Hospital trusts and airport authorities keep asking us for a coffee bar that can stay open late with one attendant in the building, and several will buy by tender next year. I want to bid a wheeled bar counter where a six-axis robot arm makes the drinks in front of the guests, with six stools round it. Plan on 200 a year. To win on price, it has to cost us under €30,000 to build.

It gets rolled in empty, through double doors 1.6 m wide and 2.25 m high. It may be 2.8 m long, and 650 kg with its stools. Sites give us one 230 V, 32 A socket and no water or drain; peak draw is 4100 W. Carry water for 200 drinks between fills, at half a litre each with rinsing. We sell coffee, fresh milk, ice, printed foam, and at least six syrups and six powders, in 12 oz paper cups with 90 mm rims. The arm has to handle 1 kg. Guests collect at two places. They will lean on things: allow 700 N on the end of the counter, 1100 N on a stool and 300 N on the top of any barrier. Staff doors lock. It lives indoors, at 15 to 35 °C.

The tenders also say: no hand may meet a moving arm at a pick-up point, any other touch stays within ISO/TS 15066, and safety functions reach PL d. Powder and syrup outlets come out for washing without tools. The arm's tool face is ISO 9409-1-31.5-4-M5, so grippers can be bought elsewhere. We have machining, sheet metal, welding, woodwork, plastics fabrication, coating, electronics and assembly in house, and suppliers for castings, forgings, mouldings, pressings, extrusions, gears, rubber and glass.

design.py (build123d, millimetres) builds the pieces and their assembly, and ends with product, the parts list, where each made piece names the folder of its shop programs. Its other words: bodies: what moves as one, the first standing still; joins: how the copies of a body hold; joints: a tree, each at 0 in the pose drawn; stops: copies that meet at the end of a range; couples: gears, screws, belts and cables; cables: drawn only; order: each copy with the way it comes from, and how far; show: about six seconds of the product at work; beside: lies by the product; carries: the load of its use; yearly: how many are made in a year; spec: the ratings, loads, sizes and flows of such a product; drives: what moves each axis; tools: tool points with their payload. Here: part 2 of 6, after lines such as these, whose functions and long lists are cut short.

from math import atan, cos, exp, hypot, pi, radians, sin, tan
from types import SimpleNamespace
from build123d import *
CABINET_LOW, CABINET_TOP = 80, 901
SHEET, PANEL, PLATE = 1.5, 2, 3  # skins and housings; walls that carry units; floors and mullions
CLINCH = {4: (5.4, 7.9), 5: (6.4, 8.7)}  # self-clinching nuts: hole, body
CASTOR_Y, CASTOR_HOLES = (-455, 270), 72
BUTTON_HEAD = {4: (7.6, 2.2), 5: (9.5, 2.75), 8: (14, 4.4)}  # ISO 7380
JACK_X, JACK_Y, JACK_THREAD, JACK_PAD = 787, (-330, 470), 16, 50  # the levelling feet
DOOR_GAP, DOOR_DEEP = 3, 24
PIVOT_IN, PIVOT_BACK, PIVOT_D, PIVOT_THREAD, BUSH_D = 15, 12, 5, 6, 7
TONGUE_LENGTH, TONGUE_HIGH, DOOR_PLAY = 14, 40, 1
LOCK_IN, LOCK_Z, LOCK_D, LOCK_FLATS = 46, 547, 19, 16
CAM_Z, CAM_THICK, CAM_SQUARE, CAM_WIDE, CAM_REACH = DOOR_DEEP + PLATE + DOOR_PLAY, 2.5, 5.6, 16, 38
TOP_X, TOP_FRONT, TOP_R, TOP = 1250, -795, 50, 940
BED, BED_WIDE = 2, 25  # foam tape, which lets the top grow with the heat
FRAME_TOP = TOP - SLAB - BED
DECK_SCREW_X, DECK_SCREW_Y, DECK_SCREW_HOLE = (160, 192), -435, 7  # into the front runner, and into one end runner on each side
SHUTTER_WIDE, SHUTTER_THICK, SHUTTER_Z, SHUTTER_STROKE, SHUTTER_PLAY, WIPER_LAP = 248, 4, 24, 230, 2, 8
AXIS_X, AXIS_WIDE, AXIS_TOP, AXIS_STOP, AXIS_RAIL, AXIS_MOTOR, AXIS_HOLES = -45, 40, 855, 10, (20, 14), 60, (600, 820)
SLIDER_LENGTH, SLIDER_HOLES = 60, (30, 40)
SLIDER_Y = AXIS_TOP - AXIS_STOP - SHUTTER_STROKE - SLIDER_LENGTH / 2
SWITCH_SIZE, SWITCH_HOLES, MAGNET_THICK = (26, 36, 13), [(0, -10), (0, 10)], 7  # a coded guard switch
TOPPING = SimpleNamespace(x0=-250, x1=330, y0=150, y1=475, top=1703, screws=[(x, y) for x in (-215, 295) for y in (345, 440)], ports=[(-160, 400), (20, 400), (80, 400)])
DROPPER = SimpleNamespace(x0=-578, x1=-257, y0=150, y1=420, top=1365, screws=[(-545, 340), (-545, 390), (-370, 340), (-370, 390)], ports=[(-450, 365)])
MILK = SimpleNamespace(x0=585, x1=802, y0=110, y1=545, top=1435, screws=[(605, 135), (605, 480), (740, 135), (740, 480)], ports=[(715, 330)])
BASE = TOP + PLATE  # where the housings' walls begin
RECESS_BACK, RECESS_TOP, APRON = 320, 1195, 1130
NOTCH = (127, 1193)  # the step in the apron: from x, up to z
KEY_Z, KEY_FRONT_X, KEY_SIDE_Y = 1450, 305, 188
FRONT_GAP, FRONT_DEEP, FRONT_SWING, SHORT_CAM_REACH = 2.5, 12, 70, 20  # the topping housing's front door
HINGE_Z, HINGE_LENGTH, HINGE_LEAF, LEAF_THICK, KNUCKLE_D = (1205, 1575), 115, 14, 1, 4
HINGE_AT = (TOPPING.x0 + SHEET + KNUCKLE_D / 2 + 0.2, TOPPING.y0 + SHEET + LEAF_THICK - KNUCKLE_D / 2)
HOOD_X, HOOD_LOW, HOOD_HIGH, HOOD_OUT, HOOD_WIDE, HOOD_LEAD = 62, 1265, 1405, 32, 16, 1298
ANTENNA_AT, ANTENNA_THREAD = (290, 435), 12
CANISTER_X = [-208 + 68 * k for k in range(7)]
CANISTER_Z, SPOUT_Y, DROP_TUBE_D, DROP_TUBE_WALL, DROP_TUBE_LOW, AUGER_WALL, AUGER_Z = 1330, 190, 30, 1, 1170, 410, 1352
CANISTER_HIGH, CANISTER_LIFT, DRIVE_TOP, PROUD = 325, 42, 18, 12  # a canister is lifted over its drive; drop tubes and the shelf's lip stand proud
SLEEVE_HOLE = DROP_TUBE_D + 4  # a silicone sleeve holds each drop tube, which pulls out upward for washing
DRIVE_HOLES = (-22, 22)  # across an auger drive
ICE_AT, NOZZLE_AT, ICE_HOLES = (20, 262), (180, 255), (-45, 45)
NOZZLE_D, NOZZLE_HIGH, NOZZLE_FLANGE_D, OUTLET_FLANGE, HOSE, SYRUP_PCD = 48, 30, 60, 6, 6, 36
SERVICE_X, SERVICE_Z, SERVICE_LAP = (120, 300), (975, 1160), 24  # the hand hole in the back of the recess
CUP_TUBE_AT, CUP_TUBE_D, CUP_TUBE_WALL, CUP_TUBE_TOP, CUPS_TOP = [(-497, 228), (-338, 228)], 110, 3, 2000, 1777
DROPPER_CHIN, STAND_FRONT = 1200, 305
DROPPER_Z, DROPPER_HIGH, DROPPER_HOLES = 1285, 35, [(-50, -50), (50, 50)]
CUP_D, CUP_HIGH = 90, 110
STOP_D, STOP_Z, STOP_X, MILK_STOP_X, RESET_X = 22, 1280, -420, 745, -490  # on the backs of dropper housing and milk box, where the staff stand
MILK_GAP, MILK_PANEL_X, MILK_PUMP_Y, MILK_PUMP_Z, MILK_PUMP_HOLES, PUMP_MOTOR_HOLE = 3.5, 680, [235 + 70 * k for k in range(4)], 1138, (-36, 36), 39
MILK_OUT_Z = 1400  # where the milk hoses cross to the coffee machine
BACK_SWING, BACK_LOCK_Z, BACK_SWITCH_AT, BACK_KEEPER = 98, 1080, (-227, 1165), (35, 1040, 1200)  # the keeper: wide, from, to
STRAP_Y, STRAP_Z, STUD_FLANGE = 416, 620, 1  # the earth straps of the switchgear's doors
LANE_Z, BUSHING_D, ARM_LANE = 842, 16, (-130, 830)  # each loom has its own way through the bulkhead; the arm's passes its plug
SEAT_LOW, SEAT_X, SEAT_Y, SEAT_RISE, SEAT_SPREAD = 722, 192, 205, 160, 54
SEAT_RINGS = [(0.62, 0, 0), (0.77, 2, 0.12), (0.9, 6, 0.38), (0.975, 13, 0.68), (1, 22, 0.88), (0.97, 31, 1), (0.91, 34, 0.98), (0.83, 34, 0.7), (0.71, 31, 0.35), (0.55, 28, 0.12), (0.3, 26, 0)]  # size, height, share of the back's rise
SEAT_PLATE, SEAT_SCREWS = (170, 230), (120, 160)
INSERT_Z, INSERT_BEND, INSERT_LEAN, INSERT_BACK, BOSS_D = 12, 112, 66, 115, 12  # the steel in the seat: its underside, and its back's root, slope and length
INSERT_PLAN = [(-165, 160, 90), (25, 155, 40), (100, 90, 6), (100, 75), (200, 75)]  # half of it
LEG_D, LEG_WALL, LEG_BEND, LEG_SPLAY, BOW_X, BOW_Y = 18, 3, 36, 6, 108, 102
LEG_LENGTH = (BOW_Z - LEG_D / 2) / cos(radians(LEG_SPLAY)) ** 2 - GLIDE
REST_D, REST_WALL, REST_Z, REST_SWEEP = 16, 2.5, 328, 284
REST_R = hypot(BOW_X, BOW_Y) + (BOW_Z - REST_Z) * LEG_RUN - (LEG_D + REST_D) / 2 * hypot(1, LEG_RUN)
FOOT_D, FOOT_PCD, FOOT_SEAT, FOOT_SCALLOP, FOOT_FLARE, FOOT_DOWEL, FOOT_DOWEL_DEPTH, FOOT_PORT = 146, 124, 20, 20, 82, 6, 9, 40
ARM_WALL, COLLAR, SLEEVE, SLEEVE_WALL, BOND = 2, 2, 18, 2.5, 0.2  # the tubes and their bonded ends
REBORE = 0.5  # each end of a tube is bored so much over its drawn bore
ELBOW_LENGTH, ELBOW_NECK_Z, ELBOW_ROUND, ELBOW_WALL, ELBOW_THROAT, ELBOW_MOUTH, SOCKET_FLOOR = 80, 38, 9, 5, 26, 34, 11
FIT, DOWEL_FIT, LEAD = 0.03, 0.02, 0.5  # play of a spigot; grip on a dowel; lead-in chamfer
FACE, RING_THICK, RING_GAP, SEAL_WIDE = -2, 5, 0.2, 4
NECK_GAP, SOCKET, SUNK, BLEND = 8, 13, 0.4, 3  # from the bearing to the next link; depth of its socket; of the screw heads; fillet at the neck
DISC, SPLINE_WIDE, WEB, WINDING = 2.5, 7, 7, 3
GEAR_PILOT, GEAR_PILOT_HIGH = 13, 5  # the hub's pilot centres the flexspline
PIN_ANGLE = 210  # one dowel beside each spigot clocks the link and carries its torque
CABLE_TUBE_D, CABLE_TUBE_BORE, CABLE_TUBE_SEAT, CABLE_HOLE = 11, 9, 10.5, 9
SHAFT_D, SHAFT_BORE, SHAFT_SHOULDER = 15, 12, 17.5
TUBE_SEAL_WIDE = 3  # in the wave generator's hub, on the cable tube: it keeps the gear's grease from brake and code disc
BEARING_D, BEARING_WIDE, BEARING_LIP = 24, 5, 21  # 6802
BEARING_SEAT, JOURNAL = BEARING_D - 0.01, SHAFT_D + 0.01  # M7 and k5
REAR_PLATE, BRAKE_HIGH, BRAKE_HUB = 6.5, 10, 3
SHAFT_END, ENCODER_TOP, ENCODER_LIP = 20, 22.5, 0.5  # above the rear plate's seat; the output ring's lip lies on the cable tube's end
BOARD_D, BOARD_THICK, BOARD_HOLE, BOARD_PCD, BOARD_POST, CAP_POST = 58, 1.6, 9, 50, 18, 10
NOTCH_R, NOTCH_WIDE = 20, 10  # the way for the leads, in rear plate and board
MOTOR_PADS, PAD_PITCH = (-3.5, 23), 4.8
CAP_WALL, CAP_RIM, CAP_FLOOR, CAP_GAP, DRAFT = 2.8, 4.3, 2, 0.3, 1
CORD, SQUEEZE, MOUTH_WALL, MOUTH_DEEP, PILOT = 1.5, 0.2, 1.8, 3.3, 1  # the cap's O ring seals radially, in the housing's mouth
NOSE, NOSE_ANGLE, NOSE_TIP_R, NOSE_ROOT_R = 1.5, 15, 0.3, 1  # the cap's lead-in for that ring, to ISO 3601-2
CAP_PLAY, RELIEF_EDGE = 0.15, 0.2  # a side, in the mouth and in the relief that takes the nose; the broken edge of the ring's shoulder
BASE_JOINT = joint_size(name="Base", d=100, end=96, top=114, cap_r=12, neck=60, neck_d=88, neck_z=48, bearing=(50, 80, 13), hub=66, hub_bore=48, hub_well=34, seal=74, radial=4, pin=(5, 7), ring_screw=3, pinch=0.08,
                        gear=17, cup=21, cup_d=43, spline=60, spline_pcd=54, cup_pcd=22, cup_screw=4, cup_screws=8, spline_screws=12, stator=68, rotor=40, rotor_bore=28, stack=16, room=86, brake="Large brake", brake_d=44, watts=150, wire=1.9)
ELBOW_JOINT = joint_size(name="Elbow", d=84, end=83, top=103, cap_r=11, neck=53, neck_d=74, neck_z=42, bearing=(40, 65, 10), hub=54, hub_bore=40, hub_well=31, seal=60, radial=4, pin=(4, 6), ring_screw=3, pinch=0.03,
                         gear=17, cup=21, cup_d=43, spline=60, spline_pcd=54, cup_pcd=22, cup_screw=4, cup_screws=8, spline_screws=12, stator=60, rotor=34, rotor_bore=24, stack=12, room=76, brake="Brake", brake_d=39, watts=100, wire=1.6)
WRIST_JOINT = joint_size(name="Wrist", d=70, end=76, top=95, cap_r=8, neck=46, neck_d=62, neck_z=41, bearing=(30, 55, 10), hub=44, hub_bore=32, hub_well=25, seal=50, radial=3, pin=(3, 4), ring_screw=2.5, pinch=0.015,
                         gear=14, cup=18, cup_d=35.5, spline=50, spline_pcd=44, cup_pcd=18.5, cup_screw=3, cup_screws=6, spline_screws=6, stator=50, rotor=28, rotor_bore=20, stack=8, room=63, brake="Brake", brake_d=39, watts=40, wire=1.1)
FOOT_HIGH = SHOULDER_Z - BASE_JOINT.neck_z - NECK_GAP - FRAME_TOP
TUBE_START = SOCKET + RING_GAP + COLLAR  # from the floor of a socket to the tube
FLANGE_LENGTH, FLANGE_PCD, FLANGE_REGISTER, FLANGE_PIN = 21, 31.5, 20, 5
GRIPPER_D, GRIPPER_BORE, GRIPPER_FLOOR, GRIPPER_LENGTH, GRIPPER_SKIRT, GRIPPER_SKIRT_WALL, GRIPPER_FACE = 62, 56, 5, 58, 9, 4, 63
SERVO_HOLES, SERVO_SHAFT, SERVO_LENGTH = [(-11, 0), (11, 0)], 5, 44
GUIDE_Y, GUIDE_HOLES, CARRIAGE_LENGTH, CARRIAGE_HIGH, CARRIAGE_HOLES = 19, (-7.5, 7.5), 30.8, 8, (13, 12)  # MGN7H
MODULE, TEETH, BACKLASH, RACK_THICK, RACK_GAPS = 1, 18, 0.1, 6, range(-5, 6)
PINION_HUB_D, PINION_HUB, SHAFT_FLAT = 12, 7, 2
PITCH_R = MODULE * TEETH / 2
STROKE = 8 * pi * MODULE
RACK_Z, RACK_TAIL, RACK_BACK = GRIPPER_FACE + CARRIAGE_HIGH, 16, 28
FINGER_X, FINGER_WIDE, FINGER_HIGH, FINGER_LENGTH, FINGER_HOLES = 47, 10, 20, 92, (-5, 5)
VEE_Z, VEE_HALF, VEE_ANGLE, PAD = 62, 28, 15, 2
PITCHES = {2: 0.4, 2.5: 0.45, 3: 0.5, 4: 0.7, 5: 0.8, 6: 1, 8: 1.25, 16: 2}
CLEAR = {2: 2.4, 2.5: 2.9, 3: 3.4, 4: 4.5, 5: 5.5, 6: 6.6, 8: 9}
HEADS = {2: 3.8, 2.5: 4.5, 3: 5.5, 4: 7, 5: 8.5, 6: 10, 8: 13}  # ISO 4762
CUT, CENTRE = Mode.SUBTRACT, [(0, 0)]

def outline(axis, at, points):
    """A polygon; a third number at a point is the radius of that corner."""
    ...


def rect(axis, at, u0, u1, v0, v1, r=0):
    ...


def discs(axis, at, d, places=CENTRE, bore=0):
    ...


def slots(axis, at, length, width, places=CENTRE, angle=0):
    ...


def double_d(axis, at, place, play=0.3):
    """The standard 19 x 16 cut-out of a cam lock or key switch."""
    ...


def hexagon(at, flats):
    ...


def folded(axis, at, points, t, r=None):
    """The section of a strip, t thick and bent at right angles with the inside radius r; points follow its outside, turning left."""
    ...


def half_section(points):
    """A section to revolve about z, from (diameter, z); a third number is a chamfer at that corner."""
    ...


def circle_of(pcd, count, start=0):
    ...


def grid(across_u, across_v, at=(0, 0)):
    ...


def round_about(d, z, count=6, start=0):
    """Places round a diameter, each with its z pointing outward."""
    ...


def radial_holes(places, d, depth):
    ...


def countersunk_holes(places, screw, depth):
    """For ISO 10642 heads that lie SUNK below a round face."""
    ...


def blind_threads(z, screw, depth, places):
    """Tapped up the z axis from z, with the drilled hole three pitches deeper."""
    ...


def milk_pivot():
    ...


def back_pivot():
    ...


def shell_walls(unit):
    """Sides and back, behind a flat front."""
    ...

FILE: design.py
def make_topping_side(key_switch):
    with BuildPart() as side:
        extrude(rect("x", 0, TOPPING.y0, TOPPING.y1, BASE, TOPPING.top - PLATE), SHEET)
        if key_switch:
            extrude(double_d("x", 0, (KEY_SIDE_Y, KEY_Z)), SHEET, mode=CUT)
    return side.part


def service_studs():
    return [(x, sum(SERVICE_Z) / 2) for x in (SERVICE_X[0] - SERVICE_LAP / 2, SERVICE_X[1] + SERVICE_LAP / 2)]


def make_service_cover():
    """Over the hand hole through which the recess and its tray are wiped from behind; two knurled nuts hold it."""
    with BuildPart() as cover:
        (x0, x1), (z0, z1), lap = SERVICE_X, SERVICE_Z, SERVICE_LAP
        extrude(rect("y", RECESS_BACK, x0 - lap, x1 + lap, z0 - lap, z1 + lap, 10), SHEET)
        extrude(discs("y", RECESS_BACK, CLEAR[6], service_studs()), SHEET, mode=CUT)
    return cover.part


def hood_screws():
    return [(HOOD_X, HOOD_LEAD + side * 17) for side in (-1, 1)]


def make_topping_front():
    """A door, hinged at the left; its top and its free edge are folded."""
    with BuildPart() as front:
        u, back = TOPPING, 2 * SHEET
        left, right, top = HINGE_AT[0] + KNUCKLE_D / 2 + 0.3, u.x1 - SHEET - FRONT_GAP, u.top - PLATE - FRONT_GAP
        extrude(outline("y", u.y0, [(left, APRON, 4), (NOTCH[0], APRON, 4), (*NOTCH, 4), (right - back, NOTCH[1]), (right - back, top - back), (left, top - back)]), SHEET)
        extrude(folded("x", left, [(u.y0 + FRONT_DEEP, top), (u.y0, top), (u.y0, KEY_Z)], SHEET), right - back - left)
        low = RECESS_TOP + FRONT_GAP
        extrude(folded("z", low, [(left, u.y0), (right, u.y0), (right, u.y0 + FRONT_DEEP)], SHEET), top - back - low)
        extrude(double_d("y", u.y0, (KEY_FRONT_X, KEY_Z)), SHEET, mode=CUT)
        extrude(discs("y", u.y0, CLEAR[4], hood_screws()), SHEET, mode=CUT)
        extrude(discs("y", u.y0, 6, [(HOOD_X, HOOD_LEAD)]), SHEET, mode=CUT)  # the sensor's lead
    return front.part


def make_topping_roof():
    with BuildPart() as roof:
        u = TOPPING
        extrude(rect("z", u.top - PLATE, u.x0, u.x1, u.y0, u.y1), PLATE)
        extrude(discs("z", u.top - PLATE, ANTENNA_THREAD + 0.5, [ANTENNA_AT]), PLATE, mode=CUT)
        extrude(discs("z", u.top - PLATE, PIVOT_THREAD, [back_pivot()]), PLATE, mode=CUT)
    return roof.part


def make_front_keeper():
    """Like the back door's, the door shuts on it, and the lock's cam goes behind it."""
    with BuildPart() as keeper:
        extrude(rect("y", TOPPING.y0 + FRONT_DEEP, KEY_FRONT_X + SHORT_CAM_REACH - 5, TOPPING.x1 - SHEET, KEY_Z - 50, KEY_Z + 50), PLATE)
    return keeper.part


def back_switch_screws():
    return [(BACK_SWITCH_AT[0] + x, BACK_SWITCH_AT[1] + z) for x, z in SWITCH_HOLES]


def make_back_keeper():
    with BuildPart() as keeper:
        (wide, low, high), x, y = BACK_KEEPER, TOPPING.x0 + SHEET, TOPPING.y1 - DOOR_DEEP - PLATE
        extrude(outline("y", y, [(x, low), (x + wide, low, 5), (x + wide, high, 5), (x, high)]), PLATE)
        extrude(discs("y", y, CLEAR[5], back_switch_screws()), PLATE, mode=CUT)
    return keeper.part


def make_lid_locator(unit):
    """Under each end of a lid; it drops between the walls."""
    with BuildPart() as locator:
        half = (unit.y1 - unit.y0) / 2 - 4
        extrude(folded("y", -half, [(0, -15), (0, 0), (-20, 0)], SHEET), 2 * half)
    return locator.part


def liner(unit, back, top):
    """The back wall and ceiling of a recess."""
    extrude(folded("x", unit.x0 + SHEET, [(back, BASE), (back, top), (unit.y0 + SHEET, top)], PANEL), unit.x1 - unit.x0 - 2 * SHEET)


def outlet_screws():
    return [(ICE_AT[0] + dx, ICE_AT[1]) for dx in ICE_HOLES]


def make_topping_liner():
    with BuildPart() as sheet:
        liner(TOPPING, RECESS_BACK, RECESS_TOP)
        for d, places in ((SLEEVE_HOLE, [(x, SPOUT_Y) for x in CANISTER_X]), (56, [ICE_AT]), (NOZZLE_D + 0.5, [NOZZLE_AT]), (CLEAR[4], outlet_screws())):
            extrude(discs("z", RECESS_TOP - PANEL, d, places), PANEL, mode=CUT)
        extrude(rect("y", RECESS_BACK - PANEL, *SERVICE_X, *SERVICE_Z, 20), PANEL, mode=CUT)
        extrude(discs("y", RECESS_BACK - PANEL, 4.2, service_studs()), PANEL, mode=CUT)
    return sheet.part


def make_canister_shelf():
    with BuildPart() as shelf:
        u, z, front = TOPPING, CANISTER_Z - PANEL, TOPPING.y0 + SHEET + 1
        extrude(folded("x", u.x0 + SHEET, [(front, CANISTER_Z + PROUD), (front, z), (AUGER_WALL, z), (AUGER_WALL, AUGER_Z + DRIVE_TOP)], PANEL), u.x1 - u.x0 - 2 * SHEET)
        extrude(rect("z", z, u.x1 - 8, u.x1, u.y0, u.y0 + FRONT_DEEP + FRONT_GAP), PANEL + PROUD, mode=CUT)  # for the door's edge
        extrude(discs("z", z, DROP_TUBE_D + 0.6, [(x, SPOUT_Y) for x in CANISTER_X]), PANEL, mode=CUT)
        extrude(discs("y", AUGER_WALL - PANEL, 20, [(x, AUGER_Z) for x in CANISTER_X]), PANEL, mode=CUT)
        extrude(discs("y", AUGER_WALL - PANEL, CLEAR[4], [(x + dx, AUGER_Z) for x in CANISTER_X for dx in DRIVE_HOLES]), PANEL, mode=CUT)
    return shelf.part


def make_round_tube(d, wall, length):
    with BuildPart() as tube:
        extrude(discs("z", 0, d, bore=d - 2 * wall), length)
    return tube.part


def nozzle_ports():
    """Water in the middle, then one for each syrup."""
    return CENTRE + circle_of(SYRUP_PCD, 8, 22.5)


def nozzle_section():
    return half_section([(0, -NOZZLE_HIGH), (NOZZLE_D, -NOZZLE_HIGH, 1), (NOZZLE_D, 0), (NOZZLE_FLANGE_D, 0, LEAD), (NOZZLE_FLANGE_D, OUTLET_FLANGE, LEAD), (0, OUTLET_FLANGE)])


def make_nozzle():
    """The hoses are pushed through it to its lower face. It hangs by its flange, and lifts out for washing."""
    with BuildPart() as nozzle:
        revolve(nozzle_section(), Axis.Z)
        extrude(discs("z", -NOZZLE_HIGH, HOSE, nozzle_ports()), NOZZLE_HIGH + OUTLET_FLANGE, mode=CUT)
    return nozzle.part


def make_dropper_shell():
    with BuildPart() as shell:
        u = DROPPER
        shell_walls(u)
        extrude(outline("x", u.x0, [(u.y0, BASE), (STAND_FRONT - PANEL, BASE), (STAND_FRONT - PANEL, DROPPER_CHIN, 5), (u.y0, DROPPER_CHIN)]), u.x1 - u.x0, mode=CUT)
        extrude(discs("y", u.y1 - SHEET, STOP_D + 0.3, [(STOP_X, STOP_Z)]), SHEET, mode=CUT)
        extrude(double_d("y", u.y1 - SHEET, (RESET_X, STOP_Z)), SHEET, mode=CUT)
    return shell.part


def make_dropper_front():
    with BuildPart() as front:
        extrude(rect("y", DROPPER.y0, DROPPER.x0, DROPPER.x1, DROPPER_CHIN, DROPPER.top - SHEET), SHEET)
    return front.part


def dropper_screws():
    return [(x + dx, y + dy) for x, y in CUP_TUBE_AT for dx, dy in DROPPER_HOLES]


def make_dropper_liner():
    with BuildPart() as sheet:
        liner(DROPPER, STAND_FRONT, DROPPER_Z)
        extrude(discs("z", DROPPER_Z - PANEL, CUP_D + 6, CUP_TUBE_AT), PANEL, mode=CUT)
        extrude(discs("z", DROPPER_Z - PANEL, CLINCH[4][0], dropper_screws()), PANEL, mode=CUT)
    return sheet.part


def make_dropper_lid():
    with BuildPart() as lid:
        u = DROPPER
        extrude(rect("z", u.top - SHEET, u.x0, u.x1, u.y0, u.y1, 2 * SHEET), SHEET)
        extrude(discs("z", u.top - SHEET, CUP_TUBE_D + 0.6, CUP_TUBE_AT), SHEET, mode=CUT)
    return lid.part


def make_milk_shell():
    with BuildPart() as shell:
        u = MILK
        extrude(folded("z", BASE, [(u.x1, u.y1), (u.x0, u.y1), (u.x0, u.y0), (u.x1, u.y0)], SHEET), u.top - PLATE - BASE)
        extrude(discs("x", u.x0, BUSHING_D, [(y, MILK_OUT_Z) for y in MILK_PUMP_Y]), SHEET, mode=CUT)
        extrude(discs("y", u.y1 - SHEET, STOP_D + 0.3, [(MILK_STOP_X, STOP_Z)]), SHEET, mode=CUT)
    return shell.part


def make_milk_roof():
    with BuildPart() as roof:
        u = MILK
        extrude(rect("z", u.top - PLATE, u.x0, u.x1, u.y0, u.y1, 2 * SHEET), PLATE)
        extrude(discs("z", u.top - PLATE, PIVOT_THREAD, [milk_pivot()]), PLATE, mode=CUT)
    return roof.part


def make_milk_keeper():
    """The door shuts on it, and the lock's cam goes behind it."""
    with BuildPart() as keeper:
        extrude(rect("x", MILK.x1 - DOOR_DEEP - PLATE, MILK.y0 + SHEET, MILK.y0 + 30, BASE, MILK.top - PLATE), PLATE)
    return keeper.part


def milk_pump_screws():
    return [(y, MILK_PUMP_Z + dz) for y in MILK_PUMP_Y for dz in MILK_PUMP_HOLES]


def make_milk_panel():
    with BuildPart() as panel:
        x = MILK_PANEL_X - PANEL
        extrude(rect("x", x, MILK.y0 + SHEET, MILK.y1 - SHEET, BASE + 60, MILK.top - 60), PANEL)
        extrude(discs("x", x, PUMP_MOTOR_HOLE, [(y, MILK_PUMP_Z) for y in MILK_PUMP_Y]), PANEL, mode=CUT)
        extrude(discs("x", x, CLINCH[4][0], milk_pump_screws()), PANEL, mode=CUT)
    return panel.part


# Stools

def seat_ring(size, height, share):
    """A closed line round the seat: a full oval that rises toward the back."""
    points = []
    for angle in range(-180, 180, 15):
        c, s = cos(radians(angle)), sin(radians(angle))
        reach = size / (abs(c) ** 2.8 + abs(s) ** 2.8) ** (1 / 2.8)
        points.append(Vector(SEAT_X * reach * c, SEAT_Y * reach * s, height + share * SEAT_RISE * exp(-(angle / SEAT_SPREAD) ** 2)))
    return Wire([Edge.make_spline(points, periodic=True, parameters=list(range(len(points) + 1)))])


def seat_rings():
    """The listed rings, eased into each other."""
    between = [[k * u + (1 - k) * v for u, v in zip(a, b)] for a, b in zip(SEAT_RINGS, SEAT_RINGS[1:]) for k in (0.75, 0.25)]
    return [SEAT_RINGS[0], *between, SEAT_RINGS[-1]]


def seat_body():
    return Solid.make_loft([seat_ring(*ring) for ring in seat_rings()])


def make_seat_insert():
    """Carries the sitter: it lies in the seat out to its edges, and runs up the back."""
    with BuildPart() as insert:
        lean, front = radians(INSERT_LEAN), INSERT_PLAN[0][0]
        x, z = INSERT_BEND + INSERT_BACK * cos(lean), INSERT_Z + INSERT_BACK * sin(lean)
        section = [(front, INSERT_Z), (INSERT_BEND, INSERT_Z, 2 * PLATE), (x, z), (x - PLATE * sin(lean), z + PLATE * cos(lean)), (INSERT_BEND - PLATE * tan(lean / 2), INSERT_Z + PLATE, PLATE), (front, INSERT_Z + PLATE)]
        extrude(outline("y", -SEAT_Y, section), 2 * SEAT_Y)
        extrude(outline("z", 0, INSERT_PLAN + [(u, -v, *r) for u, v, *r in INSERT_PLAN[::-1]]), SEAT_RISE, mode=Mode.INTERSECT)
        extrude(discs("z", INSERT_Z, 60, [(0, 0), (0, -105), (0, 105)]), PLATE, mode=CUT)  # the foam keys through these
    return insert.part


def seat_core():
    """What the foam is moulded round: the insert, on its four bosses."""
    with BuildPart() as core:
        add(make_seat_insert())
        extrude(discs("z", 0, BOSS_D, grid(*SEAT_SCREWS)), INSERT_Z)
    return core.part


def make_stool_seat():
    with BuildPart() as seat:  # polyurethane foam, skinned in the mould
        add(seat_body())
        add(seat_core(), mode=CUT)
    return seat.part


def make_seat_plate():
    with BuildPart() as plate:
        x, y = SEAT_PLATE[0] / 2, SEAT_PLATE[1] / 2
        extrude(rect("z", -PLATE, -x, x, -y, y, 20), PLATE)
        extrude(discs("z", -PLATE, 90), PLATE, mode=CUT)
        extrude(discs("z", -PLATE, CLEAR[6], grid(*SEAT_SCREWS)), PLATE, mode=CUT)
    return plate.part


def make_leg_bow():
    with BuildPart() as bow:
        x, z = BOW_X + LEG_LENGTH * sin(radians(LEG_SPLAY)), -LEG_LENGTH * cos(radians(LEG_SPLAY))
        with BuildLine(Plane.XZ) as path:
            FilletPolyline((-x, z), (-BOW_X, 0), (BOW_X, 0), (x, z), radius=LEG_BEND)
        with BuildSketch(Plane(path.line @ 0, z_dir=path.line % 0)):
            Circle(LEG_D / 2)
            Circle(LEG_D / 2 - LEG_WALL, mode=CUT)
        sweep(path=path.line)
    return bow.part


def make_footrest():
    with BuildPart() as rest:
        revolve(discs("y", 0, REST_D, [(REST_R, 0)], bore=REST_D - 2 * REST_WALL), Axis.Z, REST_SWEEP)
    return rest.part


# Arm. Base and shoulder share one size of joint, the three wrists another.

def socket_of(j):
    """Where the next joint's main bearing lies, seen from a housing."""
    return Location(Plane((j.neck + NECK_GAP, 0, j.neck_z), x_dir=(0, 1, 0), z_dir=(1, 0, 0)))


def neck_screws(j):
    return [socket_of(j) * place for place in round_about(j.neck_d, -NECK_GAP - SOCKET / 2)]


def socket_section(d, mouth, way):
    """A socket for a hub or tube, from its mouth along z; way is 1 or -1."""
    return half_section([(0, mouth), (d + 2 * LEAD, mouth), (d, mouth + way * LEAD), (d, mouth + way * SOCKET), (0, mouth + way * SOCKET)])


def pin_spot(j, angle=PIN_ANGLE):
    return circle_of(j.pin_pcd, 1, angle)


def pin_seat(j, face):
    """In a spigot's end, up z: its dowel is pressed down to the drill's point."""
    d, half = j.pin
    with BuildPart(mode=Mode.PRIVATE) as seat:
        revolve(half_section([(0, 0), (d - DOWEL_FIT, 0), (d - DOWEL_FIT, half), (0, half + 0.3 * d)]), Axis.Z)
    add(Pos(*pin_spot(j)[0], face) * seat.part, mode=CUT)


def socket_room(j, mouth, way, angle=PIN_ANGLE):
    """A socket, with the reamed hole for the dowel in its floor."""
    with BuildPart(mode=Mode.PRIVATE) as room:
        revolve(socket_section(j.hub, mouth, way), Axis.Z)
        extrude(discs("z", mouth + way * SOCKET, j.pin[0] + DOWEL_FIT, pin_spot(j, angle)), way * (j.pin[1] + 0.5))
    return room.part


def barrel_with_neck(d, low, high, neck, stock, rounded=0):
    """The cast outside of a housing; stock is what its machined ends carry before the mill."""
    with BuildPart() as body:
        revolve(outline("y", 0, [(0, low - stock), (d / 2, low - stock), (d / 2, high + stock * (not rounded), rounded), (0, high + stock * (not rounded))]), Axis.Z)
        extrude(discs("x", 0, neck.neck_d, [(0, neck.neck_z)]), neck.neck + stock)
        seam = [e for e in body.edges() if e.geom_type not in (GeomType.LINE, GeomType.CIRCLE)]
        fillet(seam, BLEND)
    return body.part


def cut_neck_socket(j):
    add(socket_of(j) * socket_room(j, -NECK_GAP, -1), mode=CUT)
    countersunk_holes(neck_screws(j), j.radial, (j.neck_d - j.hub) / 2 + 1)


def housing_room(j):
    """Bearing seat, room and register for the gear, web, stator seat, the room for brake and board, the relief for the cap's nose, and the mouth for its O ring."""
    outer, wide = j.bearing[1:]
    web_back = j.web_z + WEB
    return [(outer + 2 * LEAD, FACE), (outer, FACE + LEAD), (outer, wide), (j.outer_land, wide), (j.outer_land, j.web_z - 3), (j.spline, j.web_z - 3), (j.spline, j.web_z),
            (BEARING_LIP, j.web_z), (BEARING_LIP, web_back - BEARING_WIDE), (BEARING_SEAT, web_back - BEARING_WIDE), (BEARING_SEAT, web_back - LEAD), (BEARING_SEAT + 2 * LEAD, web_back),
            (j.stator - 2, web_back), (j.stator - 2, j.motor_z), (j.stator, j.motor_z), (j.stator, j.plate_z - LEAD), (j.stator + 2 * LEAD, j.plate_z), (j.room, j.plate_z),
            (j.room, j.relief_z), (j.relief, j.relief_z), (j.relief, j.mouth_z, RELIEF_EDGE), (j.mouth, j.mouth_z), (j.mouth, j.end - LEAD), (j.mouth + 2 * LEAD, j.end)]


def make_joint_housing(j):
    with BuildPart() as housing:
        add(barrel_with_neck(j.d, FACE, j.end, j, 0))
        revolve(half_section([(0, FACE), *housing_room(j), (0, j.end)]), Axis.Z, mode=CUT)
        cut_neck_socket(j)
        extrude(discs("x", j.stator / 2 + 1, CABLE_HOLE, [(0, j.plate_z - 1)]), j.neck - j.stator / 2, mode=CUT)
        blind_threads(FACE, j.ring_screw, 7, circle_of(j.ring_pcd, 6, 30))
        extrude(discs("z", j.web_z, 3, circle_of(j.spline_pcd, j.spline_screws)), WEB, mode=CUT)
        for d, depth in ((2.5, 6.5), (2.5 - PITCHES[2.5], 6.5 + 3 * PITCHES[2.5])):  # for the rear plate
            extrude(discs("z", j.plate_z - depth, d, circle_of(j.plate_pcd, 4, 45)), depth, mode=CUT)
    return housing.part


def make_front_ring(j):
    """Clamps the main bearing's outer ring, and holds the lip seal."""
    with BuildPart() as ring:
        back = FACE - RING_GAP
        front, seat = back - RING_THICK, -2 - SEAL_WIDE
        revolve(half_section([(j.hub + 1, front), (j.d, front, 1), (j.d, back), (j.bearing[1] - FIT, back), (j.bearing[1] - FIT, 0, LEAD), (j.seal, 0, 0.3), (j.seal, seat), (j.hub + 1, seat)]), Axis.Z)
        places = circle_of(j.ring_pcd, 6, 30)
        extrude(discs("z", front, CLEAR[j.ring_screw], places), RING_THICK, mode=CUT)
        extrude(discs("z", front, HEADS[j.ring_screw] + 0.5, places), 3, mode=CUT)
    return ring.part


def make_output_hub(j):
    with BuildPart() as hub:
        front, back, pilot = -NECK_GAP - SOCKET, j.bearing[2] - j.pinch, j.cup_z + GEAR_PILOT_HIGH
        revolve(half_section([(j.hub_bore, front, 1), (j.hub - FIT, front, LEAD), (j.hub - FIT, -1), (j.inner_land, -1), (j.inner_land, 0), (j.bearing[0], 0), (j.bearing[0], back, LEAD),
                              (GEAR_PILOT, back), (GEAR_PILOT, pilot, LEAD), (CABLE_TUBE_SEAT, pilot), (CABLE_TUBE_SEAT, j.hub_floor), (j.hub_well, j.hub_floor), (j.hub_well, -5), (j.hub_bore, -5)]), Axis.Z)
        extrude(discs("z", j.hub_floor, CLEAR[j.cup_screw], circle_of(j.cup_pcd, j.cup_screws)), back - j.hub_floor, mode=CUT)
        radial_holes(round_about(j.hub, front + SOCKET / 2), j.radial, (j.hub - j.hub_bore) / 2 + 1)
        pin_seat(j, front)
    return hub.part


def make_clamp_disc(j, thick=DISC):
    """Hardened, and ground on both faces. It lies flat on the hub under the flexspline, and its rim clamps the main bearing's inner ring."""
    with BuildPart() as disc:
        low = (DISC - thick) / 2
        extrude(discs("z", low, j.inner_land, bore=GEAR_PILOT + 0.3), thick)
        extrude(discs("z", low, CLEAR[j.cup_screw], circle_of(j.cup_pcd, j.cup_screws)), thick, mode=CUT)
    return disc.part


def make_cable_tube(j):
    """Turns with the hub, on whose pilot its shoulder stops: it guards the cable and carries the output encoder ring."""
    with BuildPart() as tube:
        end, d, seat, shoulder = j.plate_z + ENCODER_TOP - ENCODER_LIP, CABLE_TUBE_D - FIT, CABLE_TUBE_SEAT - FIT, j.cup_z + GEAR_PILOT_HIGH
        revolve(half_section([(CABLE_TUBE_BORE, j.hub_floor), (seat, j.hub_floor, 0.3), (seat, shoulder), (CABLE_TUBE_D, shoulder), (CABLE_TUBE_D, end - 5), (d, end - 4), (d, end, 0.3), (CABLE_TUBE_BORE, end)]), Axis.Z)
    return tube.part


def make_brake_spacer():
    """On the rear bearing's inner ring: the brake's hub is pressed against it, and the code disc against that hub."""
    with BuildPart() as spacer:
        extrude(discs("z", BEARING_WIDE, SHAFT_SHOULDER, bore=SHAFT_D + 0.1), REAR_PLATE + BRAKE_HUB - BEARING_WIDE)
    return spacer.part


def make_rotor_shaft(j):
    with BuildPart() as shaft:
        front, first, end, seat = j.web_z - SPLINE_WIDE, j.web_z + WEB, j.plate_z + SHAFT_END, j.rotor_bore - FIT
        revolve(half_section([(SHAFT_BORE, front), (JOURNAL, front, LEAD), (JOURNAL, first), (SHAFT_SHOULDER, first), (SHAFT_SHOULDER, j.motor_z - 2), (j.rotor_bore + 2, j.motor_z - 2), (j.rotor_bore + 2, j.motor_z),
                              (seat, j.motor_z), (seat, j.motor_z + j.stack, LEAD), (SHAFT_SHOULDER, j.motor_z + j.stack), (SHAFT_SHOULDER, j.plate_z), (JOURNAL, j.plate_z), (JOURNAL, end, LEAD), (SHAFT_BORE, end)]), Axis.Z)
    return shaft.part


def lead_notch(r):
    return slots("z", 0, 2 * (r - NOTCH_R) + NOTCH_WIDE, NOTCH_WIDE, [(r + NOTCH_WIDE / 2, 0)])

def make_rear_plate(j):
    """Carries the rotor's rear bearing, the brake and the board."""
    with BuildPart() as plate:
        d, seat = j.room - FIT, BEARING_WIDE + RING_GAP
        revolve(half_section([(BEARING_SEAT, 0, LEAD), (d, 0, LEAD), (d, REAR_PLATE, LEAD), (BEARING_LIP, REAR_PLATE), (BEARING_LIP, seat), (BEARING_SEAT, seat)]), Axis.Z)
        extrude(lead_notch(j.room / 2), REAR_PLATE, mode=CUT)
        extrude(discs("z", 0, CLEAR[2.5], circle_of(j.plate_pcd, 4, 45)), REAR_PLATE, mode=CUT)
        extrude(discs("z", 0, 2.5, circle_of(j.brake_pcd, 3, 60) + circle_of(BOARD_PCD, 3, 60)), REAR_PLATE, mode=CUT)
    return plate.part


def motor_pads():
    return [(MOTOR_PADS[0] + k * PAD_PITCH, MOTOR_PADS[1]) for k in (-1, 0, 1)]


def make_driver_board():
    with BuildPart() as board:
        extrude(discs("z", 0, BOARD_D, bore=BOARD_HOLE), BOARD_THICK)
        extrude(lead_notch(BOARD_D / 2), BOARD_THICK, mode=CUT)
        extrude(discs("z", 0, 2.7, circle_of(BOARD_PCD, 3, 60)), BOARD_THICK, mode=CUT)
        extrude(discs("z", 0, 1.6, motor_pads()), BOARD_THICK, mode=CUT)
    return board.part


def cap_seat(j):
    """Where a cap's bosses stand on their posts."""
    return j.board_z + BOARD_THICK + CAP_POST


def make_joint_cap(j):
    """Its nose opens the O ring, which lies in silicone grease on its shoulder in the housing, and passes on; the ring seals on the straight land."""
    with BuildPart() as cap:
        r, rim, seat, places = j.d / 2, j.end + CAP_GAP, cap_seat(j), circle_of(BOARD_PCD, 3, 60)
        inner, lean, low = r - CAP_RIM, (j.top - j.end) * tan(radians(DRAFT)), j.mouth_z - NOSE
        pilot, land, taper = j.mouth / 2 - CAP_PLAY, j.cord_bore / 2, NOSE * tan(radians(NOSE_ANGLE))
        revolve(outline("y", 0, [(0, j.top), (r - lean, j.top, j.cap_r), (r, rim), (pilot, rim), (pilot, j.end - PILOT), (land, j.end - PILOT),
                                 (land, j.mouth_z, NOSE_ROOT_R), (land - taper, low, NOSE_TIP_R), (inner, low),
                                 (inner - lean, j.top - CAP_WALL, j.cap_r - CAP_WALL), (0, j.top - CAP_WALL)]), Axis.Z)
        extrude(discs("z", seat, 8, places), j.top - 1.5 - seat, taper=-DRAFT)
        extrude(discs("z", seat, CLEAR[2.5], places), j.top - seat, mode=CUT)
        extrude(discs("z", seat + CAP_FLOOR, 5, places), j.top - seat, taper=-DRAFT, mode=CUT)
    return cap.part


def foot_body(stock):
    with BuildPart() as body:
        r, barrel = FOOT_D / 2, BASE_JOINT.d / 2
        revolve(outline("y", 0, [(0, -stock), (r, -stock), (r, TOP - FRAME_TOP + 4, 6), (barrel, FOOT_FLARE, 90), (barrel, FOOT_HIGH + stock), (0, FOOT_HIGH + stock)]), Axis.Z)
    return body.part


def foot_room(stock):
    """The cored hollow, from the bottom to the floor of the socket."""
    floor = FOOT_HIGH - SOCKET
    return [(45, -stock), (45, FOOT_FLARE - 20, 20), (42, floor - SOCKET_FLOOR, 8), (FOOT_PORT / 2, floor - SOCKET_FLOOR, 2), (FOOT_PORT / 2, floor + stock)]


def foot_screws():
    return round_about(BASE_JOINT.d, FOOT_HIGH - SOCKET / 2)


def foot_slot():
    """The second dowel only keeps the foot from turning."""
    return slots("z", 0, FOOT_DOWEL + 2, FOOT_DOWEL + 0.02, [(-FOOT_PCD / 2, 0)])


def make_foot():
    with BuildPart() as foot:
        j = BASE_JOINT
        add(foot_body(0))
        revolve(outline("y", 0, [(0, 0), *foot_room(0), (0, FOOT_HIGH - SOCKET)]), Axis.Z, mode=CUT)
        add(socket_room(j, FOOT_HIGH, -1), mode=CUT)
        for k, place in enumerate(circle_of(FOOT_PCD + FOOT_SCALLOP, 4, 45)):
            extrude(slots("z", FOOT_SEAT, 2 * FOOT_SCALLOP, FOOT_SCALLOP, [place], 45 + 90 * k), FOOT_HIGH, mode=CUT)
        extrude(discs("z", 0, CLEAR[8], circle_of(FOOT_PCD, 4, 45)), FOOT_SEAT, mode=CUT)
        extrude(discs("z", 0, FOOT_DOWEL + 0.02, circle_of(FOOT_PCD, 1)) + foot_slot(), FOOT_DOWEL_DEPTH, mode=CUT)
        countersunk_holes(foot_screws(), j.radial, (j.d - j.hub) / 2 + 1)
    return foot.part


def make_arm_tube(d, length):
    with BuildPart() as tube:
        bore, deep = d - 2 * ARM_WALL, SLEEVE + 1
        end = [(bore + REBORE + 2 * LEAD, 0), (bore + REBORE, LEAD), (bore + REBORE, deep), (bore, deep + LEAD)]
        revolve(half_section([(d, 0), (d, length), *[(size, length - z) for size, z in end], *end[::-1]]), Axis.Z)
    return tube.part


def make_tube_end(j, tube_d):
    """Its spigot is screwed into a neck, and its sleeve is bonded into a tube."""
    with BuildPart() as end:
        spigot, sleeve, free, top = j.hub - FIT, tube_d - 2 * ARM_WALL + REBORE - BOND, TUBE_START - COLLAR, TUBE_START + SLEEVE
        bore, wide = j.hub_bore, tube_d - 2 * (ARM_WALL + SLEEVE_WALL)
        revolve(half_section([(bore, 0, LEAD), (spigot, 0, LEAD), (spigot, free), (tube_d, free, LEAD), (tube_d, TUBE_START), (sleeve, TUBE_START), (sleeve, top, LEAD),
                              (wide, top), (wide, TUBE_START + COLLAR), (bore, TUBE_START + COLLAR)]), Axis.Z)
        radial_holes(round_about(j.hub, SOCKET / 2), j.radial, (j.hub - bore) / 2 + 1)
        pin_seat(j, 0)
    return end.part


ELBOW_NECK = SimpleNamespace(neck=ELBOW_JOINT.neck, neck_z=ELBOW_NECK_Z, neck_d=WRIST_JOINT.neck_d, hub=WRIST_JOINT.hub, radial=WRIST_JOINT.radial, pin=WRIST_JOINT.pin, pin_pcd=WRIST_JOINT.pin_pcd)
ELBOW_CLOCK = 30  # from the forearm to the first screw of the elbow's hub


def elbow_screws():
    return round_about(ELBOW_JOINT.d, SOCKET / 2, start=ELBOW_CLOCK)


def elbow_core(past):
    """The hollow of the elbow; it runs past both mouths."""
    with BuildPart() as core:
        r, top, throat = ELBOW_JOINT.d / 2 - ELBOW_WALL - 1, ELBOW_LENGTH - ELBOW_WALL, ELBOW_MOUTH / 2
        revolve(outline("y", 0, [(0, -past), (throat, -past), (throat, SOCKET + SOCKET_FLOOR - 1), (r, SOCKET + SOCKET_FLOOR - 1, 6), (r, top, 6), (0, top)]), Axis.Z)
        extrude(discs("x", 0, ELBOW_THROAT, [(0, ELBOW_NECK_Z)]), ELBOW_NECK.neck + past)
    return core.part


def make_elbow():
    with BuildPart() as elbow:
        j = ELBOW_JOINT
        add(barrel_with_neck(j.d, 0, ELBOW_LENGTH, ELBOW_NECK, 0, ELBOW_ROUND))
        add(elbow_core(1), mode=CUT)
        add(socket_room(j, 0, 1, -PIN_ANGLE - ELBOW_CLOCK), mode=CUT)
        countersunk_holes(elbow_screws(), j.radial, (j.d - j.hub) / 2 + 1)
        cut_neck_socket(ELBOW_NECK)
    return elbow.part


def make_tool_flange():
    with BuildPart() as flange:  # its face is ISO 9409-1-31.5-4-M5
        j = WRIST_JOINT
        revolve(half_section([(j.hub, 0, LEAD), (j.neck_d, 0, LEAD), (j.neck_d, FLANGE_LENGTH, LEAD), (FLANGE_REGISTER, FLANGE_LENGTH, LEAD), (FLANGE_REGISTER, SOCKET), (j.hub, SOCKET)]), Axis.Z)
        extrude(discs("z", SOCKET, 5, circle_of(FLANGE_PCD, 4, 45)), FLANGE_LENGTH - SOCKET, mode=CUT)
        extrude(discs("z", SOCKET, FLANGE_PIN + DOWEL_FIT, circle_of(FLANGE_PCD, 1)), FLANGE_LENGTH - SOCKET, mode=CUT)
        extrude(discs("z", SOCKET, j.pin[0] + DOWEL_FIT, pin_spot(j, -PIN_ANGLE)), j.pin[1] + 0.5, mode=CUT)
        countersunk_holes(round_about(j.neck_d, SOCKET / 2), j.radial, (j.neck_d - j.hub) / 2 + 1)
    return flange.part


def gripper_screws(d):
    return round_about(d, GRIPPER_LENGTH - GRIPPER_SKIRT / 2, 4, 0)


def make_gripper_body():
    with BuildPart() as body:
        pilot = FLANGE_REGISTER - FIT
        revolve(half_section([(12, -3), (pilot, -3, LEAD), (pilot, 0), (GRIPPER_D, 0, LEAD), (GRIPPER_D, GRIPPER_LENGTH), (GRIPPER_BORE, GRIPPER_LENGTH, LEAD), (GRIPPER_BORE, GRIPPER_FLOOR), (12, GRIPPER_FLOOR)]), Axis.Z)
        extrude(discs("z", 0, CLEAR[5], circle_of(FLANGE_PCD, 4, 45)), GRIPPER_FLOOR, mode=CUT)
        extrude(discs("z", 0, FLANGE_PIN - DOWEL_FIT, circle_of(FLANGE_PCD, 1)), GRIPPER_FLOOR, mode=CUT)
        countersunk_holes(gripper_screws(GRIPPER_D), 3, (GRIPPER_D - GRIPPER_BORE) / 2 + 1)
    return body.part


def guide_screws():
    return [(x, side * GUIDE_Y) for side in (1, -1) for x in GUIDE_HOLES]


def make_gripper_face():
    with BuildPart() as face:
        low, skirt, thick = GRIPPER_LENGTH - GRIPPER_SKIRT, GRIPPER_BORE - FIT, GRIPPER_FACE - GRIPPER_LENGTH
        inner = GRIPPER_BORE - 2 * GRIPPER_SKIRT_WALL
        revolve(half_section([(inner, low), (skirt, low, LEAD), (skirt, GRIPPER_LENGTH), (GRIPPER_D, GRIPPER_LENGTH), (GRIPPER_D, GRIPPER_FACE, 1), (12, GRIPPER_FACE), (12, GRIPPER_LENGTH), (inner, GRIPPER_LENGTH)]), Axis.Z)
        extrude(discs("z", GRIPPER_LENGTH, CLEAR[3], SERVO_HOLES + guide_screws()), thick, mode=CUT)
        radial_holes(gripper_screws(GRIPPER_BORE), 3, GRIPPER_SKIRT_WALL + 1)
    return face.part


def tooth_angle(r):
    """Half the angle of a pinion's tooth at a radius, in radians."""
    base, pressure = PITCH_R * cos(radians(20)), radians(20)
    roll = max((r / base) ** 2 - 1, 0) ** 0.5
    return (pi * MODULE - 2 * BACKLASH) / (4 * PITCH_R) + tan(pressure) - pressure - (roll - atan(roll))


def pinion_screw():
    return round_about(PINION_HUB_D, -PINION_HUB / 2, 1)[0]


def make_pinion():
    with BuildPart() as pinion:
        root, tip, base = PITCH_R - 1.25 * MODULE, PITCH_R + MODULE, PITCH_R * cos(radians(20))
        radii = [base + (tip - base) * k / 4 for k in range(5)]
        with BuildSketch():
            with BuildLine():
                for k in range(TEETH):
                    at = lambda r, side, tooth=k: (r * cos(2 * pi * tooth / TEETH + side * tooth_angle(r)), r * sin(2 * pi * tooth / TEETH + side * tooth_angle(r)))
                    for side in (-1, 1):
                        Line(at(root, side), at(base, side))
                        Spline(*[at(r, side) for r in radii])
                    RadiusArc(at(tip, -1), at(tip, 1), -tip)
                    RadiusArc(at(root, 1), at(root, -1, k + 1), -root)
            make_face()
            Circle(SERVO_SHAFT / 2, mode=CUT)
        extrude(amount=RACK_THICK)
        extrude(discs("z", -PINION_HUB, PINION_HUB_D, bore=SERVO_SHAFT), PINION_HUB)
        radial_holes([pinion_screw()], 3, PINION_HUB_D / 2)
    return pinion.part


def rack_gaps():
    return [(k + 0.5) * pi * MODULE for k in RACK_GAPS]


def rack_outline():
    x0, x1, y, tip = FINGER_X - FINGER_WIDE / 2, FINGER_X + FINGER_WIDE / 2, FINGER_HIGH / 2, PITCH_R - MODULE
    return outline("z", 0, [(-RACK_TAIL, tip), (x0, tip, 4), (x0, -y, 1), (x1, -y, 1), (x1, y + 4, 8), (RACK_TAIL, RACK_BACK, 8), (-RACK_TAIL, RACK_BACK, 3)])


def make_finger_rack():
    """Rides on a carriage, whose middle is x = 0, and carries a finger on its leg."""
    with BuildPart() as rack:
        extrude(rack_outline(), RACK_THICK)
        half = lambda height: (pi * MODULE + 2 * BACKLASH) / 4 - (height - PITCH_R) * tan(radians(20))
        tip, root = PITCH_R - MODULE, PITCH_R + 1.25 * MODULE
        for x in rack_gaps():
            extrude(outline("z", 0, [(x - half(tip), tip), (x + half(tip), tip), (x + half(root), root), (x - half(root), root)]), RACK_THICK, mode=CUT)
        extrude(discs("z", 0, CLEAR[2], grid(*CARRIAGE_HOLES, (0, GUIDE_Y))), RACK_THICK, mode=CUT)
        extrude(discs("z", 0, CLEAR[3], [(FINGER_X, y) for y in FINGER_HOLES]), RACK_THICK, mode=CUT)
    return rack.part


def make_finger():
    """Its vee centres the cup. x = 0 is the middle of its root."""
    with BuildPart() as finger:
        x, drop = FINGER_WIDE / 2, VEE_HALF * tan(radians(VEE_ANGLE))
        bottom = -x + 1
        extrude(outline("y", -FINGER_HIGH / 2, [(-x, 0), (x, 0), (x, VEE_Z - VEE_HALF, 20), (bottom + 7, VEE_Z, 30), (bottom + 5 - drop, FINGER_LENGTH, 2), (bottom - drop, FINGER_LENGTH, 1), (bottom - drop, VEE_Z + VEE_HALF),
                                                (bottom, VEE_Z, 5), (bottom - drop, VEE_Z - VEE_HALF, 1), (-x, VEE_Z - VEE_HALF - 16, 10)]), FINGER_HIGH)
        blind_threads(0, 3, 7, [(0, y) for y in FINGER_HOLES])
    return finger.part


def make_finger_pad():
    with BuildPart() as pad:
        extrude(rect("x", -PAD, -FINGER_HIGH / 2, FINGER_HIGH / 2, -12, 12, 2), PAD)
    return pad.part


# Bought parts and units, by their outsides

def make_cap_screw(d, length):
    with BuildPart() as screw:
        revolve(half_section([(0, -length), (d, -length, 0.12 * d), (d, 0), (HEADS[d], 0), (HEADS[d], d, 0.1 * d), (0, d)]), Axis.Z)
        extrude(hexagon(0.45 * d, 0.78 * d), d, mode=CUT)
    return screw.part


def make_countersunk_screw(d, length):
    with BuildPart() as screw:
        revolve(half_section([(0, -length), (d, -length, 0.1 * d), (d, -0.62 * d), (2.24 * d, 0), (0, 0)]), Axis.Z)
        extrude(hexagon(-0.44 * d, 0.64 * d), d, mode=CUT)
    return screw.part


def make_button_screw(d, length):
    with BuildPart() as screw:
        head, high = BUTTON_HEAD[d]
        revolve(outline("y", 0, [(0, -length), (d / 2, -length), (d / 2, 0), (head / 2, 0), (head / 2, high, 0.8 * high), (0, high)]), Axis.Z)
        extrude(hexagon(0.4 * high, 0.62 * d), high, mode=CUT)
    return screw.part


def make_set_screw(d, length):
    with BuildPart() as screw:
        revolve(half_section([(0, -length), (d, -length, 0.12 * d), (d, 0), (0, 0)]), Axis.Z)
        extrude(hexagon(-0.52 * d, 0.5 * d), d, mode=CUT)
    return screw.part


def make_ring(bore, d, high):
    with BuildPart() as ring:
        extrude(discs("z", 0, d, bore=bore), high)
    return ring.part


def make_clinch_nut(d):
    with BuildPart() as nut:
        shank, body = CLINCH[d]
        revolve(half_section([(d, -0.9), (shank, -0.9), (shank, 0), (body, 0), (body, 2), (d, 2)]), Axis.Z)
    return nut.part


def make_nut():
    with BuildPart() as nut:
        extrude(hexagon(0, 7), 3.2)
        extrude(discs("z", 0, 4), 3.2, mode=CUT)
    return nut.part


def make_weld_stud(pilot=0):
    with BuildPart() as stud:
        revolve(half_section([(0, 0), (6, 0), (6, STUD_FLANGE), (4, STUD_FLANGE), (4, 8, LEAD), (0, 8)]), Axis.Z)
        if pilot:
            extrude(discs("z", -pilot, 4), pilot)
    return stud.part


def make_foam_tape(length, holes=()):
    with BuildPart() as tape:
        extrude(rect("z", 0, -length / 2, length / 2, -BED_WIDE / 2, BED_WIDE / 2), BED)
        if holes:
            extrude(discs("z", 0, DECK_SCREW_HOLE, holes), BED, mode=CUT)
    return tape.part


def make_o_ring(j):
    with BuildPart() as ring:
        revolve(discs("y", 0, CORD, [((j.cord_bore + CORD) / 2, 0)]), Axis.Z)
    return ring.part


def make_dowel(d, length):
    with BuildPart() as dowel:
        revolve(half_section([(0, 0), (d, 0, 0.3), (d, length, 0.3), (0, length)]), Axis.Z)
    return dowel.part


def make_post(high):
    with BuildPart() as post:
        extrude(hexagon(0, 4.5), high)
        extrude(discs("z", -6, 2.5), 6)
        extrude(discs("z", high - 7, 2.5), 7, mode=CUT)
    return post.part


def make_main_bearing(j, outer):
    """A crossed roller ring; each ring has half of the rollers' vee."""
    with BuildPart() as ring:
        bore, d, wide = j.bearing
        race, side = (bore + d) / 2, 1 if outer else -1
        back, face = (d, race + 0.6) if outer else (bore, race - 0.6)
        revolve(half_section([(back, 0, 0.3), (face, 0), (face, wide * 0.25), (face + side * wide / 2, wide / 2), (face, wide * 0.75), (face, wide), (back, wide, 0.3)]), Axis.Z)
    return ring.part


def make_circular_spline(j):
    with BuildPart() as spline:
        extrude(discs("z", -SPLINE_WIDE, j.spline - FIT, bore=j.cup_d + 0.2), SPLINE_WIDE)
        extrude(discs("z", -SPLINE_WIDE, CLEAR[3], circle_of(j.spline_pcd, j.spline_screws)), SPLINE_WIDE, mode=CUT)
    return spline.part


def make_flexspline(j):
    with BuildPart() as cup:
        boss, d, rim = j.cup_pcd + 2 * j.cup_screw, j.cup_d - 1, j.cup - 0.5
        revolve(half_section([(GEAR_PILOT + FIT, 0), (boss, 0), (boss, 1.5), (d, 1.5, 1), (d, rim - SPLINE_WIDE), (j.cup_d, rim - SPLINE_WIDE), (j.cup_d, rim), (d - 1, rim), (d - 1, 2.1, 0.8), (boss, 2.1), (boss, 5.5), (GEAR_PILOT + FIT, 5.5)]), Axis.Z)
        extrude(discs("z", 0, j.cup_screw, circle_of(j.cup_pcd, j.cup_screws)), 5.5, mode=CUT)
    return cup.part


def make_wave_generator(j):
    with BuildPart() as cam:
        d, bore, low = j.cup_d - 2.2, JOURNAL - FIT, -SPLINE_WIDE
        nose = [(bore, low - TUBE_SEAL_WIDE), (bore + 5, low - TUBE_SEAL_WIDE), (bore + 5, low)]
        revolve(half_section([*nose, (d - 12, low), (d - 12, low + 1), (d - 4, low + 1), (d - 4, low), (d, low), (d, -1), (d - 4, -1), (d - 4, -2), (d - 12, -2), (d - 12, -1), (SHAFT_SHOULDER, -1),
                              (SHAFT_SHOULDER, WEB - BEARING_WIDE), (bore, WEB - BEARING_WIDE)]), Axis.Z)
    return cam.part


def make_stator(j):
    with BuildPart() as stator:
        extrude(discs("z", 0, j.stator - FIT, bore=j.rotor + 1), j.stack)
        with Locations(*[Rot(0, 0, 30 * k) for k in range(12)]):
            add(extrude(rect("x", j.rotor / 2 + 2, -j.rotor / 9, j.rotor / 9, -WINDING, j.stack + WINDING, 2), (j.stator - j.rotor) / 2 - 4.5, mode=Mode.PRIVATE))
    return stator.part


def make_brake(j):
    with BuildPart() as brake:
        revolve(half_section([(22, 0), (j.brake_d, 0), (j.brake_d, BRAKE_HIGH, LEAD), (22, BRAKE_HIGH), (22, 8.7), (28.5, 8.7), (28.5, 6.8), (22, 6.8)]), Axis.Z)
        extrude(discs("z", 0, CLEAR[2.5], circle_of(j.brake_pcd, 3, 60)), BRAKE_HIGH, mode=CUT)
    return brake.part


def make_brake_disc():
    with BuildPart() as disc:
        extrude(discs("z", BRAKE_HUB, 20, bore=JOURNAL - FIT), BRAKE_HIGH - BRAKE_HUB)
        extrude(discs("z", 7, 28, bore=19), 1.5)
    return disc.part


def make_motor_encoder_ring():
    """A reflective code disc: it has no field to upset the output's magnetic sensor."""
    with BuildPart() as ring:
        low, bore = REAR_PLATE + BRAKE_HIGH, JOURNAL + FIT
        revolve(half_section([(bore, low), (20, low), (20, low + 1), (27, low + 1), (27, ENCODER_TOP), (21, ENCODER_TOP), (21, SHAFT_END - 0.5), (bore, SHAFT_END - 0.5)]), Axis.Z)
    return ring.part


def make_output_encoder_ring():
    with BuildPart() as ring:
        low, lip = ENCODER_TOP - 2, ENCODER_TOP - ENCODER_LIP
        revolve(half_section([(CABLE_TUBE_D, low), (19, low), (19, ENCODER_TOP), (CABLE_TUBE_BORE, ENCODER_TOP), (CABLE_TUBE_BORE, lip), (CABLE_TUBE_D, lip)]), Axis.Z)
    return ring.part


def make_servo():
    with BuildPart() as servo:
        revolve(half_section([(0, -SERVO_LENGTH), (26, -SERVO_LENGTH, 1), (26, -18), (30, -18, 1), (30, 0), (11.9, 0), (11.9, 3), (SERVO_SHAFT + 0.2, 3), (SERVO_SHAFT + 0.2, -4), (0, -4)]), Axis.Z)
        extrude(discs("z", -6, 3, SERVO_HOLES), 6, mode=CUT)
    return servo.part


def make_servo_shaft():
    with BuildPart() as shaft:
        end = RACK_Z + RACK_THICK - GRIPPER_LENGTH
        add(Pos(0, 0, -3.9) * make_dowel(SERVO_SHAFT - 0.02, end + 3.9))
        extrude(rect("z", 5, SHAFT_FLAT, SERVO_SHAFT, -SERVO_SHAFT, SERVO_SHAFT), end, mode=CUT)
    return shaft.part


def make_guide_rail():
    with BuildPart() as rail:
        stop = (CARRIAGE_LENGTH + STROKE) / 2
        extrude(rect("x", -stop - 3, -3.5, 3.5, 0, 4.8), 2 * stop + 6)
        extrude(discs("z", 4.8, 2, [(-stop - 1, 0), (stop + 1, 0)]), 2.2)
        extrude(discs("z", 0, 3, [(x, 0) for x in GUIDE_HOLES]), 4.8, mode=CUT)
    return rail.part


def make_carriage():
    with BuildPart() as carriage:
        extrude(rect("x", -CARRIAGE_LENGTH / 2, -8.5, 8.5, 1.5, CARRIAGE_HIGH), CARRIAGE_LENGTH)
        extrude(rect("x", -CARRIAGE_LENGTH / 2, -3.53, 3.53, 0, 4.83), CARRIAGE_LENGTH, mode=CUT)
        extrude(discs("z", CARRIAGE_HIGH - 3, 2, grid(*CARRIAGE_HOLES)), 3, mode=CUT)
    return carriage.part


def make_castor():
    with BuildPart() as castor:
        axle = (40, 35 - CABINET_LOW)
        extrude(discs("y", -28, 70, [axle]), 56)
        fillet(castor.edges().filter_by(GeomType.CIRCLE), 14)
        extrude(rect("z", -4, -46, 46, -46, 46, 8), 4)
        extrude(discs("z", -4, CLEAR[8], grid(CASTOR_HOLES, CASTOR_HOLES)), 4, mode=CUT)
        extrude(discs("z", -11, 60), 7)
        extrude(outline("y", -10, [(-22, -10), (50, -10), (92, -14), (92, -20), (50, -30), (10, -40, 10)]), 20)
    return castor.part


def make_levelling_foot():
    """A socket wrench on its top, inside the end doors, lifts the wheel off the floor."""
    with BuildPart() as foot:
        revolve(half_section([(0, -18), (50, -18, 1), (50, -12), (24, -6), (JACK_THREAD, -6), (JACK_THREAD, 110, 1), (0, 110)]), Axis.Z)
        extrude(hexagon(110, 10), 10)
    return foot.part


def make_pivot_screw(length):
    with BuildPart() as screw:
        tip = -length - 10
        revolve(half_section([(0, tip), (PIVOT_D - 0.1, tip, LEAD), (PIVOT_D - 0.1, -length), (PIVOT_THREAD, -length), (PIVOT_THREAD, 0), (9, 0), (9, 3, LEAD), (0, 3)]), Axis.Z)
        extrude(hexagon(0.5, 3), 3, mode=CUT)
    return screw.part


def make_door_bush():
    with BuildPart() as bush:
        low, barb, d = DOOR_PLAY / 2, DOOR_GAP + SHEET, BUSH_D - 0.1
        revolve(half_section([(PIVOT_D + 0.2, low), (12, low), (12, DOOR_GAP), (d, DOOR_GAP), (d, barb), (d + 0.8, barb), (d - 0.6, 8), (PIVOT_D + 0.2, 8)]), Axis.Z)
    return bush.part


def flatted_barrel(bore, length):
    """Its head lies outside the panel, and its nut inside. z runs inward from the panel's face, as for all that is fitted in one."""
    revolve(half_section([(bore, -4), (LOCK_D + 7, -4, 1.5), (LOCK_D + 7, 0), (LOCK_D, 0), (LOCK_D, length), (bore, length)]), Axis.Z)
    for side in (-1, 1):
        extrude(rect("z", 0, side * LOCK_FLATS / 2, side * LOCK_D, -LOCK_D, LOCK_D), length, mode=CUT)


def make_lock_barrel(cam_z=CAM_Z):
    with BuildPart() as barrel:
        flatted_barrel(12.2, cam_z - 0.2)
    return barrel.part


def make_lock_plug(cam_z=CAM_Z):
    with BuildPart() as plug:
        half = CAM_SQUARE / 2
        extrude(discs("z", -4, 12), cam_z + 4)
        extrude(rect("z", cam_z, -half, half, -half, half), CAM_THICK - 0.2)
        extrude(discs("z", cam_z - 8, 4), CAM_THICK + 8, mode=CUT)
        extrude(rect("z", -4, -1, 1, -4, 4), 8, mode=CUT)
    return plug.part


def make_lock_cam(cam_z=CAM_Z, reach=CAM_REACH):
    with BuildPart() as cam:
        half = CAM_SQUARE / 2 + 0.05
        extrude(slots("z", cam_z, reach + CAM_WIDE / 2, CAM_WIDE, [(0, reach / 2 - CAM_WIDE / 4)], 90), CAM_THICK)
        extrude(rect("z", cam_z, -half, half, -half, half), CAM_THICK, mode=CUT)
    return cam.part


def make_hinge_leaf(fixed):
    """One leaf of a butt hinge, shut in the corner between wall and door. The fixed one has the pin."""
    with BuildPart() as leaf:
        r, third, wall = KNUCKLE_D / 2, HINGE_LENGTH / 3, TOPPING.x0 + SHEET - HINGE_AT[0]
        if fixed:
            extrude(rect("z", 0, wall, wall + LEAF_THICK, 0, HINGE_LEAF), HINGE_LENGTH)
            extrude(discs("z", 0, KNUCKLE_D), HINGE_LENGTH)
            extrude(discs("z", third, KNUCKLE_D + 0.2, bore=r), third, mode=CUT)
        else:
            extrude(rect("z", 0, 0, HINGE_LEAF, r - LEAF_THICK, r), HINGE_LENGTH)
            extrude(discs("z", 0, KNUCKLE_D + 0.2), HINGE_LENGTH, mode=CUT)
            extrude(discs("z", third + 0.05, KNUCKLE_D) + rect("z", third + 0.05, 0, r + 1, r - LEAF_THICK, r), third - 0.1)
            extrude(discs("z", 0, r + 0.06), HINGE_LENGTH, mode=CUT)
    return leaf.part


def make_shutter_axis():
    """A rail between two stops, with the motor at its foot."""
    with BuildPart() as axis:
        (wide, high), x, low = AXIS_RAIL, AXIS_WIDE / 2, SLIDER_Y - SLIDER_LENGTH / 2
        extrude(rect("z", 0, -wide / 2, wide / 2, low, AXIS_TOP), high)
        for y0, y1 in ((low - AXIS_STOP - AXIS_MOTOR, low), (AXIS_TOP - AXIS_STOP, AXIS_TOP)):
            extrude(rect("z", 0, -x, x, y0, y1, 2), SHUTTER_Z - SHUTTER_PLAY)
        extrude(discs("z", 0, 5, [(0, y) for y in AXIS_HOLES]), 9, mode=CUT)
    return axis.part
